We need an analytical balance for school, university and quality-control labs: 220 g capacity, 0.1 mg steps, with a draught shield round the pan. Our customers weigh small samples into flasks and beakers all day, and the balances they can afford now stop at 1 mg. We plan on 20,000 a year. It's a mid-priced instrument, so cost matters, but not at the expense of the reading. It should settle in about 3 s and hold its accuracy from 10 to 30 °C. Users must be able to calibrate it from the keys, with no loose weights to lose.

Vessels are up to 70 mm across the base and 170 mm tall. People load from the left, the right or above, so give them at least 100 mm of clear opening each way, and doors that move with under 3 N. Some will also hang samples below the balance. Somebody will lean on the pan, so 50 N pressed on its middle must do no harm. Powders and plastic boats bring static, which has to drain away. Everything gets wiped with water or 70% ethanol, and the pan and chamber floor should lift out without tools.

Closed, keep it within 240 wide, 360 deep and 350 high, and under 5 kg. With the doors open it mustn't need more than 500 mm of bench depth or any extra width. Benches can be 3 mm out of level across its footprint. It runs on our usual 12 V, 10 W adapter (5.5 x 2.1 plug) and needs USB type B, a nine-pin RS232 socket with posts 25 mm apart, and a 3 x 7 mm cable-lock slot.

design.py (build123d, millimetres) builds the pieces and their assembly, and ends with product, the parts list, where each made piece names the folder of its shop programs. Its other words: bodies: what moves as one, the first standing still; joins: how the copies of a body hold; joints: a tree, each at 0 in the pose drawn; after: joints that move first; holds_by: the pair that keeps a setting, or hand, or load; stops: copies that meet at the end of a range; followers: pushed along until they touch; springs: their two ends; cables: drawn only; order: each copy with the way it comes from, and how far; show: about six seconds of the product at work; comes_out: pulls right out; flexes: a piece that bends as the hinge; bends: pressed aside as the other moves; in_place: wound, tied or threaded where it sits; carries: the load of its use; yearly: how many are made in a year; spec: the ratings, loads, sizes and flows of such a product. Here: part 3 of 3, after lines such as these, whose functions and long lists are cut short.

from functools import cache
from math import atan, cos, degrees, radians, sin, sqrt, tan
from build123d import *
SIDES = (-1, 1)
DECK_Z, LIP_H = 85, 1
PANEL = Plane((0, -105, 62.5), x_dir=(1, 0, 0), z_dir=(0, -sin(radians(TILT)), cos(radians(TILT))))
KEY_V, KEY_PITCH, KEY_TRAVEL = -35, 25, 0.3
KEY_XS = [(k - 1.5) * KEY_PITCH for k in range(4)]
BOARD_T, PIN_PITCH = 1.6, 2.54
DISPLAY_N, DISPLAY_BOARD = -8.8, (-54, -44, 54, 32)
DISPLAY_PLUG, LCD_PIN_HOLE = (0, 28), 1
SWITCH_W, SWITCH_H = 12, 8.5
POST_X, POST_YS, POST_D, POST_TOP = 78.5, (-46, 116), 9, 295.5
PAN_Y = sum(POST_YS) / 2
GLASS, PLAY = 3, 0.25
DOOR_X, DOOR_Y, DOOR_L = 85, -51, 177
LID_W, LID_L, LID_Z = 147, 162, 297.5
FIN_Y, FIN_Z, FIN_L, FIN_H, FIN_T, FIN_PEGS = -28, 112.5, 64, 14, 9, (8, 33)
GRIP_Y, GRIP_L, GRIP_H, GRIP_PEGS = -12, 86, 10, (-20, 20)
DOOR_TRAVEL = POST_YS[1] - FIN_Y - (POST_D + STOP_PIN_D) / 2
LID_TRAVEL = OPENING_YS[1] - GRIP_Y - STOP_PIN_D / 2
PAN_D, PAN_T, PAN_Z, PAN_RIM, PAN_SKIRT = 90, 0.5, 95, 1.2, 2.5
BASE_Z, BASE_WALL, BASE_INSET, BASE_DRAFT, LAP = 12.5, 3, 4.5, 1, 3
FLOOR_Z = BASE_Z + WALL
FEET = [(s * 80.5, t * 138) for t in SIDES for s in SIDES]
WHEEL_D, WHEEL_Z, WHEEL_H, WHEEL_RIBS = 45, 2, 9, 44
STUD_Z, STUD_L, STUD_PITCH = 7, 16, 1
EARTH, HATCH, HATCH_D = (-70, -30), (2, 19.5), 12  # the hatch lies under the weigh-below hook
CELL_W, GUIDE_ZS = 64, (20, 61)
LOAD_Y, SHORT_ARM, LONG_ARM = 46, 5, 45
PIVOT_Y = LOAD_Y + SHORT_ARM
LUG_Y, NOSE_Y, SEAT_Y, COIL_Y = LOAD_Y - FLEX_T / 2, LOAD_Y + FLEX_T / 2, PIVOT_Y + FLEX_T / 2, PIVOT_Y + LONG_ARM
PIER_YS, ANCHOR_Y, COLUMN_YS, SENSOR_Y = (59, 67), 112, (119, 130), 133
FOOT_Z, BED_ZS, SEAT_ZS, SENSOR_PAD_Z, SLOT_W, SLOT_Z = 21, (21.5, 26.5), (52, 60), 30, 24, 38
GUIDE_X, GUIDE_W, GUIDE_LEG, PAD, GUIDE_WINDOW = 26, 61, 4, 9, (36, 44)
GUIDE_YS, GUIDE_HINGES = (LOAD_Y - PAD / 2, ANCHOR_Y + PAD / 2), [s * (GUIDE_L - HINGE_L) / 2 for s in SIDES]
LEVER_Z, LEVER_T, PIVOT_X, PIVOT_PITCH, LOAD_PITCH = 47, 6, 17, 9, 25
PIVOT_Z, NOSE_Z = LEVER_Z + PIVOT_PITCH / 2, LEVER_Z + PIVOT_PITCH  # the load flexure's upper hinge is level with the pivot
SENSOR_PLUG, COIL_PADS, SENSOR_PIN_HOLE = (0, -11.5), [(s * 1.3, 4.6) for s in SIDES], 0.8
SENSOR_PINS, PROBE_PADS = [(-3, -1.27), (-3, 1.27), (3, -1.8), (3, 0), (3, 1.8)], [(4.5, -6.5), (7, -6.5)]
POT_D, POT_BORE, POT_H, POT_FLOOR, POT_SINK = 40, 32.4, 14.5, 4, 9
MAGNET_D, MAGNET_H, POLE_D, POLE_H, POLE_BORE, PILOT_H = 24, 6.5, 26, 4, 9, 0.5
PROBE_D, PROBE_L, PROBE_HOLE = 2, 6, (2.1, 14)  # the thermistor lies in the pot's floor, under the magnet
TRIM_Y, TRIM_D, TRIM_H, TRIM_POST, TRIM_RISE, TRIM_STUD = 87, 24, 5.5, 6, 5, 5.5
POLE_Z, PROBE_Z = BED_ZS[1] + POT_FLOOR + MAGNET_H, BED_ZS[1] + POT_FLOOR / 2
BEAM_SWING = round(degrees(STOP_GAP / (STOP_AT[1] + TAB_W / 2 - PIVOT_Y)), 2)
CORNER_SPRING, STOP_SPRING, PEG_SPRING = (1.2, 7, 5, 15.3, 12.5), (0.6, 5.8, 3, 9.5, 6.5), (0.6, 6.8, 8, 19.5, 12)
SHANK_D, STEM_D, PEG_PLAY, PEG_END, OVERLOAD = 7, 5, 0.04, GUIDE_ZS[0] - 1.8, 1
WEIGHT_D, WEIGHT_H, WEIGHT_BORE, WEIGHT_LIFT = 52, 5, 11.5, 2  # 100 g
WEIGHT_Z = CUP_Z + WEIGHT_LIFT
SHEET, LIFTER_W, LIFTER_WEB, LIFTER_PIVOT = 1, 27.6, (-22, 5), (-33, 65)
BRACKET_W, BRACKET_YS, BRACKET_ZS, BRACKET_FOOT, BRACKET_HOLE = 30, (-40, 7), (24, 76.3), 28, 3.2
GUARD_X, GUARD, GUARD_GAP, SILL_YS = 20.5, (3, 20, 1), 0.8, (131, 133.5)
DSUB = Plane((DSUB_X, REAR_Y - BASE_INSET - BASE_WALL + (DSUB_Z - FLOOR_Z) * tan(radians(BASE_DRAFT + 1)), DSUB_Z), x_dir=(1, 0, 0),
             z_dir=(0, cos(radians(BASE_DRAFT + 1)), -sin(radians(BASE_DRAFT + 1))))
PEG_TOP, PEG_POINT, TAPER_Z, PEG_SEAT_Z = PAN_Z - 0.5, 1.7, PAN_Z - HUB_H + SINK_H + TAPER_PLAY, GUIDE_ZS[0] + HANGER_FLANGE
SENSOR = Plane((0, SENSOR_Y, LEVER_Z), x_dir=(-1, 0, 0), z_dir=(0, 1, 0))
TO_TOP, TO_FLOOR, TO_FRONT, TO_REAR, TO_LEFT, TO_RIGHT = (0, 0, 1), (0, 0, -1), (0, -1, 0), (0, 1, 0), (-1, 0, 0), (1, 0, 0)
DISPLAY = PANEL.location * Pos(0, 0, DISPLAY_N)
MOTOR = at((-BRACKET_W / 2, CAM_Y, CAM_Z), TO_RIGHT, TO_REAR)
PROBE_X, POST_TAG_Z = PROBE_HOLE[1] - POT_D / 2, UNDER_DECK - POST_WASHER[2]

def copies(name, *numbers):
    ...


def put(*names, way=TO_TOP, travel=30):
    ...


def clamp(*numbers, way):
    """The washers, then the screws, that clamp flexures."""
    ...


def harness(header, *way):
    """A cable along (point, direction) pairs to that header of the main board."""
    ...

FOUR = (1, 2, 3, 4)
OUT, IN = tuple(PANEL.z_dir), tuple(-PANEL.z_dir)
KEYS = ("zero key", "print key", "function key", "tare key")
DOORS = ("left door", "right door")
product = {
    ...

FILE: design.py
    "joints": [
        # a foot is turned while the balance stands on it, and so raises that corner
        *[{"name": f"foot {n}", "type": "screw", "on": "frame", "moves": f"foot {n}", "at": [x, y, BASE_Z], "axis": TO_TOP, "pitch": STUD_PITCH,
           "range": [-(STUD_Z + STUD_L - BASE_Z + 0.5) / STUD_PITCH * 360, (BASE_Z - WHEEL_Z - WHEEL_H) / STUD_PITCH * 360], "comes_out": True} for n, (x, y) in enumerate(FEET, 1)],
        *[{"name": name, "type": "slide", "on": "frame", "moves": name, "at": PANEL.from_local_coords((x, KEY_V, 0)), "axis": IN, "range": [0, KEY_TRAVEL]} for name, x in zip(KEYS, KEY_XS)],
        *[{"name": name, "type": "slide", "on": "frame", "moves": name, "at": [s * DOOR_X, PAN_Y, DECK_Z], "axis": TO_REAR, "range": [0, DOOR_TRAVEL]} for name, s in zip(DOORS, SIDES)],
        {"name": "top door", "type": "slide", "on": "frame", "moves": "top door", "at": [0, PAN_Y, LID_Z], "axis": TO_REAR, "range": [0, LID_TRAVEL]},
        # the beam hangs on both pivot flexures, and the coil's force holds it level against the load
        {"name": "beam", "type": "hinge", "on": "frame", "moves": "lever", "at": [0, PIVOT_Y, PIVOT_Z], "axis": TO_RIGHT, "range": [-BEAM_SWING, BEAM_SWING],
         "flexes": "Pivot flexure-1", "holds_by": "load"},
        # the hanger has no swing of its own: the guides keep it upright, so it always turns back by the beam's angle
        {"name": "hanger", "type": "hinge", "on": "lever", "moves": "hanger", "at": [0, LOAD_Y, PIVOT_Z], "axis": TO_RIGHT,
         "range": [-BEAM_SWING, BEAM_SWING], "flexes": "Load flexure-1", "holds_by": "load"},
        {"name": "overload", "type": "slide", "on": "hanger", "moves": "peg", "at": [0, PAN_Y, PEG_SEAT_Z], "axis": TO_TOP, "range": [-OVERLOAD, 0]},
        {"name": "pan", "type": "slide", "on": "peg", "moves": "pan", "at": [0, PAN_Y, PAN_Z], "axis": TO_TOP, "range": [0, 30], "comes_out": True, "holds_by": "hand", "after": {"right door": DOOR_TRAVEL}},
        {"name": "cam", "type": "hinge", "on": "frame", "moves": "cam", "at": MOTOR.position, "axis": TO_RIGHT},
        {"name": "lifter", "type": "hinge", "on": "frame", "moves": "lifter", "at": [0, *LIFTER_PIVOT], "axis": TO_RIGHT, "range": [-3.8, 0]},
        # the weight is carried straight up and down between the cup and the guard
        {"name": "weight", "type": "slide", "on": "frame", "moves": "weight", "at": [0, PAN_Y, WEIGHT_Z], "axis": TO_TOP, "range": [-WEIGHT_LIFT, GUARD_GAP]},
    ],
    "stops": [
        *[{"joint": name, "at": 0, "between": [f"Side door-{n}", "Housing-1"]} for n, name in enumerate(DOORS, 1)],
        *[{"joint": name, "at": DOOR_TRAVEL, "between": [f"Stop pin-{n}", f"Post-{n + 2}"]} for n, name in enumerate(DOORS, 1)],
        {"joint": "top door", "at": 0, "between": ["Top door-1", "Top frame-1"]},
        {"joint": "top door", "at": LID_TRAVEL, "between": ["Stop pin-3", "Top frame-1"]},
        *[{"joint": "beam", "at": s * BEAM_SWING, "between": ["Lever-1", "Stop screw-1"]} for s in SIDES],
        {"joint": "pan", "at": 0, "between": ["Pan hub-1", "Pan peg-1"]},
        {"joint": "weight", "at": -WEIGHT_LIFT, "between": ["Weight-1", "Pan peg-1"]},
        {"joint": "weight", "at": GUARD_GAP, "between": ["Weight-1", "Cell cover-1"]},
        {"joint": "overload", "at": 0, "between": ["E-clip-2", "Hanger-1"]},
        {"joint": "overload", "at": -OVERLOAD, "between": ["Pan peg-1", "Base-1"]},
    ],
    "followers": [{"joint": "lifter", "between": ["Lifter-1", "Cam-1"], "toward": -1}, {"joint": "weight", "between": ["Weight-1", "Lifter-1"], "toward": -1}],
    # the guides are the parallelogram's links: they bend like leaf springs, but have no preload
    "springs": [*[{"copy": f"Guide-{n}", "from": ["frame", [GUIDE_X, GUIDE_YS[1], z]], "to": ["hanger", [GUIDE_X, GUIDE_YS[0], z]]} for n, z in enumerate(GUIDE_ZS, 1)],
                {"copy": "Peg spring-1", "from": ["hanger", [0, PAN_Y, PEG_SEAT_Z]], "to": ["peg", [0, PAN_Y, PEG_SEAT_Z + PEG_SPRING[-1]]]}],
    "bends": [["Spring plate-1", "Weight-1"], ["Floor contact-1", "Chamber floor-1"]],
    "cables": [
        # the winding's own wire is lacquered to the lever, loops across beside the pivot and runs back along the frame
        *[{"d": 0.1, "finish": "copper", "through": [
            ["lever", (s * 7, COIL_Y - 13.2, POLE_Z + POLE_H + 1), TO_TOP], ["lever", (s * 5.5, TRIM_Y - 7, LEVER_Z + LEVER_T / 2 + 0.5), TO_FRONT],
            *[["lever", (s * 2, y, LEVER_Z + LEVER_T / 2 + 0.1), TO_FRONT] for y in (TRIM_Y - 14, SEAT_Y + 7)],
            *[["frame", (s * x, y, z), TO_REAR] for x, y, z in ((11.5, PIER_YS[0], PIVOT_Z), (11.5, PIER_YS[1], PIVOT_Z), (21, COIL_Y, POLE_Z), (2.5, ANCHOR_Y + 4, PIVOT_Z + 1))],
            ["frame", SENSOR.from_local_coords(pad), TO_REAR]]} for s, pad in zip(SIDES, COIL_PADS[::-1])],
        *[{"d": 0.5, "finish": "black plastic", "through": [
            *[["frame", (x, COIL_Y + s * 0.4, PROBE_Z), TO_LEFT] for x in (PROBE_X - PROBE_L, -POT_D / 2 - 1)], ["frame", (-25 + s * 0.4, COIL_Y + 8, PROBE_Z + 4), TO_REAR],
            ["frame", (-14, ANCHOR_Y + 1 + s * 0.4, SLOT_Z + 4), TO_RIGHT], ["frame", (-pad[0], COLUMN_YS[0] + 1, SLOT_Z + 3), TO_REAR],
            ["frame", SENSOR.from_local_coords(pad), TO_REAR]]} for s, pad in zip(SIDES, PROBE_PADS)],
        *harness("cell", (SENSOR.from_local_coords((*SENSOR_PLUG, BOARD_T)), TO_REAR), ((0, 144, 46), TO_RIGHT), ((32, 136.5, 59), TO_RIGHT), ((43, 120, 54), TO_FRONT)),
        # the display's cable and the earth lead are long enough to plug in with the housing held above the base
        *harness("display", ((DISPLAY * Pos(*DISPLAY_PLUG, 1.5)).position, tuple(PANEL.y_dir)), ((-14, -63, 70), TO_LEFT), ((-55, -72, 42), TO_FLOOR),
                 ((0, -80, 22), TO_RIGHT), ((60, -45, 40), TO_REAR)),
        *harness("motor", ((MOTOR * Pos(5, 0, -26.5)).position, TO_FLOOR), *[((-38, y, FLOOR_Z + 3), TO_FRONT) for y in (-32, -48)], ((0, -60, 22), TO_RIGHT), ((51, -30, 38), TO_REAR)),
        *harness("serial", (DSUB.from_local_coords((0, 0, -6)), TO_FRONT), ((-60, 128, 46), TO_TOP), ((-46, 136.5, 64), TO_RIGHT), ((36, 136.5, 64), TO_RIGHT), ((50, 114, 55), TO_FRONT)),
        {"d": 1.5, "finish": "green plastic", "through": [["frame", (-POST_X, POST_YS[0] + 11, POST_TAG_Z - 0.3), TO_REAR], ["frame", (EARTH[0], 75, 50), TO_FLOOR],
                                                          ["frame", (EARTH[0], EARTH[1] + 17, BRACKET_ZS[0] + 0.5), TO_FRONT]]},
        # the rear posts are earthed through the front ones
        *[{"d": 1.5, "finish": "green plastic", "through": [["frame", (s * (POST_X + 1.6), y, POST_TAG_Z - 0.3), TO_FRONT] for y in (POST_YS[1] - 11, POST_YS[0] + 11)]}
          for s in SIDES],
    ],
    "order": [
        put("Base-1"),
        # each wheel is moulded round its stud, not pushed on
        *[{"group": f"foot {n}", "steps": [put(f"Foot stud-{n}"), put(f"Foot wheel-{n}", way=TO_FLOOR)]} for n in FOUR],
        *[put(f"@foot {n}", way=TO_FLOOR) for n in FOUR],
        put("Hatch plug-1", way=TO_FLOOR), put("Earth screw-1", way=TO_REAR),
        {"group": "coil", "steps": [put("Coil former-1"), {"put": ["Coil-1"], "in_place": "wound"}]},
        {"group": "lever", "steps": [put("Lever-1"), put("Counterweight-1"), *[put(name, way=TO_FLOOR) for name in ("@coil", "Coil washer-1", "Coil screw-1")]]},
        {"group": "magnet", "steps": [put("Magnet pot-1"), put("Magnet-1"), put("Pole plate-1"), put("Thermistor-1", way=TO_LEFT)]},
        {"group": "hanger", "steps": [put("Hanger-1"), put("Hook-1", way=TO_FRONT), put("Screw-10", way=TO_FRONT),
                                      put("Peg spring-1", travel=40), put("Pan peg-1", travel=50), put("E-clip-2", way=TO_LEFT, travel=40)]},
        {"group": "sensor", "steps": [put("Sensor board-1"), put("Position sensor-1", way=TO_FRONT)]},
        # frame, lever and hanger are pinned to the fixture until the last flexure is tight; their screws and the motor's go in with thread-locker
        {"group": "cell", "steps": [
            put("Cell frame-1"), put("Stop spring-1"), put("Stop screw-1", travel=40),
            {"put": ["@lever", "@magnet"], "path": [[0, -7.5, 0], [0, 0, 50]]}, put("Pot screw-1", way=TO_FLOOR),
            put(copies("Pivot flexure", 1, 2), "Load flexure-1", way=TO_FRONT), *clamp(*FOUR, 5, way=TO_FRONT),
            put("@hanger", way=TO_FRONT), *[{"put": [name], "path": [[0, 7, 0], [0, 0, -30]]} for name in ("Washer-14", "Lug screw-1")],
            put("Guide-1", way=TO_FLOOR), *clamp(6, 7, 8, 9, way=TO_FLOOR), put("Guide-2", travel=40), *clamp(10, 11, 12, 13, way=TO_TOP),
            put(copies("Corner spring", 1, 2)), put(copies("Washer", 15, 16)), put(copies("Corner load screw", 1, 2), travel=40),
            put("@sensor", way=TO_REAR), put(copies("Screw", 8, 9), way=TO_REAR)]},
        put("@cell", travel=60), put(copies("Cell screw", 1, 2, 3), way=TO_FLOOR),
        {"group": "drive", "steps": [
            put("Bracket-1"), put("Lifter-1", way=TO_FLOOR, travel=60), put("Lifter pin-1", way=TO_LEFT, travel=40), put("E-clip-1", travel=15),
            put("Motor-1", "Motor shaft-1", way=TO_LEFT), put(copies("Motor screw", 1, 2), way=TO_RIGHT, travel=40),
            *[{"put": [name], "path": [[8, 0, 0], [0, 0, -50]]} for name in ("Cam-1", "Cam ring-1")]]},
        put("@drive", travel=80), put(copies("Screw", 6, 7), travel=60),
        put("Weight-1"), put("Spring plate-1"), put(copies("Spring screw", 1, 2)),
        {"group": "main board", "steps": [put("Main board-1"), put("Power jack-1", "USB socket-1")]},
        put("@main board"), put(copies("Screw", 1, 2, 3, 4, 5)), put("Base tag-1"), put("Screw-11"), put("Earth plug-1", way=TO_REAR, travel=10),
        put("Serial socket-1", way=tuple(-DSUB.z_dir), travel=15), put(copies("Jack post", 1, 2), way=tuple(DSUB.z_dir)),
        put("Cell cover-1", travel=90), put(copies("Screw", 12, 13, 14), way=TO_FLOOR),
        {"group": "display", "steps": [put("Display board-1"), put("Display-1", way=OUT),
                                       *[put(f"Switch body-{n}", f"Switch button-{n}", way=OUT) for n in FOUR]]},
        {"group": "film", "steps": [put("Keypad film-1"), put("Window-1", way=IN)]},
        {"group": "housing", "steps": [
            put("Housing-1"), put("@display", way=IN, travel=60), put(copies("Display screw", *FOUR), way=IN), put("Bubble level-1"), put("@film", way=OUT),
            put(copies("Glide strip", 1, 2)), put("Floor contact-1"), put(copies("Post", *FOUR)),
            put(copies("Post washer", *FOUR), way=TO_FLOOR), put(copies("Post tag", *FOUR), way=TO_FLOOR), put(copies("Post screw", *FOUR), way=TO_FLOOR)]},
        put("@housing", travel=90), put(copies("Housing screw", *FOUR), way=TO_FLOOR, travel=60),
        put("Chamber floor-1", travel=230), put("Front pane-1", "Rear pane-1", travel=230),
        *[{"group": name, "steps": [put(f"Side door-{n}"), put(f"Side handle-{n}", way=(s, 0, 0)), put(f"Stop pin-{n}", way=(-s, 0, 0))]}
          for n, name, s in zip((1, 2), DOORS, SIDES)],
        *[put(f"@{name}", travel=230) for name in DOORS],
        {"group": "top", "steps": [put("Top frame-1"), put(copies("Glide strip", 3, 4), way=TO_FLOOR), put("Top door-1", way=TO_REAR, travel=170),
                                   put("Top handle-1"), put(copies("Stop pin", 3, 4), way=TO_FLOOR)]},
        {"group": "pan", "steps": [put("Pan hub-1"), put("Pan-1")]}, put("@pan", travel=220),
        put("@top"), put("Static bar-1"), put(copies("Frame screw", *FOUR)),
    ],
    "show": [
        {"light": True, "seconds": 0.4}, {"move": {"tare key": KEY_TRAVEL}, "seconds": 0.3}, {"move": {"tare key": 0, "cam": 360}, "seconds": 1, "steady": True},
        {"move": {"right door": DOOR_TRAVEL, "left door": DOOR_TRAVEL}, "seconds": 1.4}, {"move": {"top door": LID_TRAVEL}, "seconds": 1},
        {"move": {"beam": BEAM_SWING, "hanger": -BEAM_SWING}, "seconds": 0.3},
        {"move": {"beam": 0, "hanger": 0, "right door": 0, "left door": 0, "top door": 0}, "seconds": 1.6},
    ],
    "carries": [{"on": ["Pan-1"], "newtons": 2.16}],
    "spec": {
        "size": [209, 321, 309], "grams": 4500, "volts": 12, "watts": 3,
        "wetted": ["Pan-1", "Chamber floor-1"], "meets": ["water", "ethanol"], "range_c": [10, 30],
        "mates": [["Serial socket-1", "holes 25"]],
        "work": [{"drive": "cam", "by": "motor", "out": "weight", "travel": WEIGHT_LIFT, "newtons": 5, "rated": 37}],
        "acts": [
            {"act": "level a foot", "joint": "foot 2", "from": 0, "to": -360, "grip": "Foot wheel-2", "at": [FEET[1][0] + WHEEL_D / 2, FEET[1][1], WHEEL_Z + WHEEL_H / 2],
             "hold": "Housing-1", "by": [["Foot stud-2", "Base-1"], "friction on the bench"], "curve": [[0, 0], [-5, 35], [-20, 25], [-360, 25]], "source": "worked"},
            {"act": "plug in the adapter", "mate": "DC plug 5.5 x 2.1", "hold": "Housing-1", "by": ["contacts of the bought jack"],
             "curve": [[0, 0], [3, 10], [9, 7]], "source": "usual for such a jack"},
            *[{"act": f"slide the {name} open", "joint": name, "from": 0, "to": DOOR_TRAVEL, "grip": f"Side handle-{n}", "at": [s * (DOOR_X + 10), FIN_Y, FIN_Z + 15],
               "hold": "Base-1", "by": [[f"Side door-{n}", f"Glide strip-{n}"]], "curve": [[0, 0], [1, 0.7], [5, 0.5], [100, 0.5], [DOOR_TRAVEL, 0.9]], "source": "worked"}
              for n, name, s in zip((1, 2), DOORS, SIDES)],
            {"act": "set a vessel on the pan", "mate": "weighing boat", "hold": "Base-1", "by": ["its weight"], "curve": [[0, 0.05], [20, 0.05]], "source": "worked"},
            {"act": "slide the right door shut", "joint": "right door", "from": DOOR_TRAVEL, "to": 0, "grip": "Side handle-2", "at": [DOOR_X + 10, FIN_Y, FIN_Z + 15],
             "hold": "Base-1", "by": [["Side door-2", "Glide strip-2"]], "curve": [[DOOR_TRAVEL, 1.2], [100, 0.5], [0, 0.5]], "source": "worked"},
            {"act": "key press", "joint": "tare key", "from": 0, "to": KEY_TRAVEL, "grip": "Switch button-4", "at": PANEL.from_local_coords((KEY_XS[3], KEY_V, DISPLAY_N + SWITCH_H)),
             "hold": "Base-1", "by": ["dome of the bought switch", "the film over it"], "curve": [[0, 0.3], [0.18, 3], [0.24, 2.5], [KEY_TRAVEL, 3.8]], "source": "usual for such a switch"},
            {"act": "slide the top door open", "joint": "top door", "from": 0, "to": LID_TRAVEL, "grip": "Top handle-1", "at": [0, GRIP_Y, LID_Z + GLASS + 6],
             "hold": "Base-1", "by": [["Top door-1", "Top frame-1"]], "curve": [[0, 0], [1, 0.8], [5, 0.6], [LID_TRAVEL, 0.8]], "source": "worked"},
            {"act": "lift the pan out", "joint": "pan", "from": 0, "to": 30, "grip": "Pan-1", "at": [PAN_D / 2, PAN_Y, PAN_Z - 1],
             "hold": "Base-1", "by": [["Pan hub-1", "Pan peg-1"]], "curve": [[0, 0], [0.2, 0.45], [30, 0.45]], "source": "worked"},
        ],
    },
}
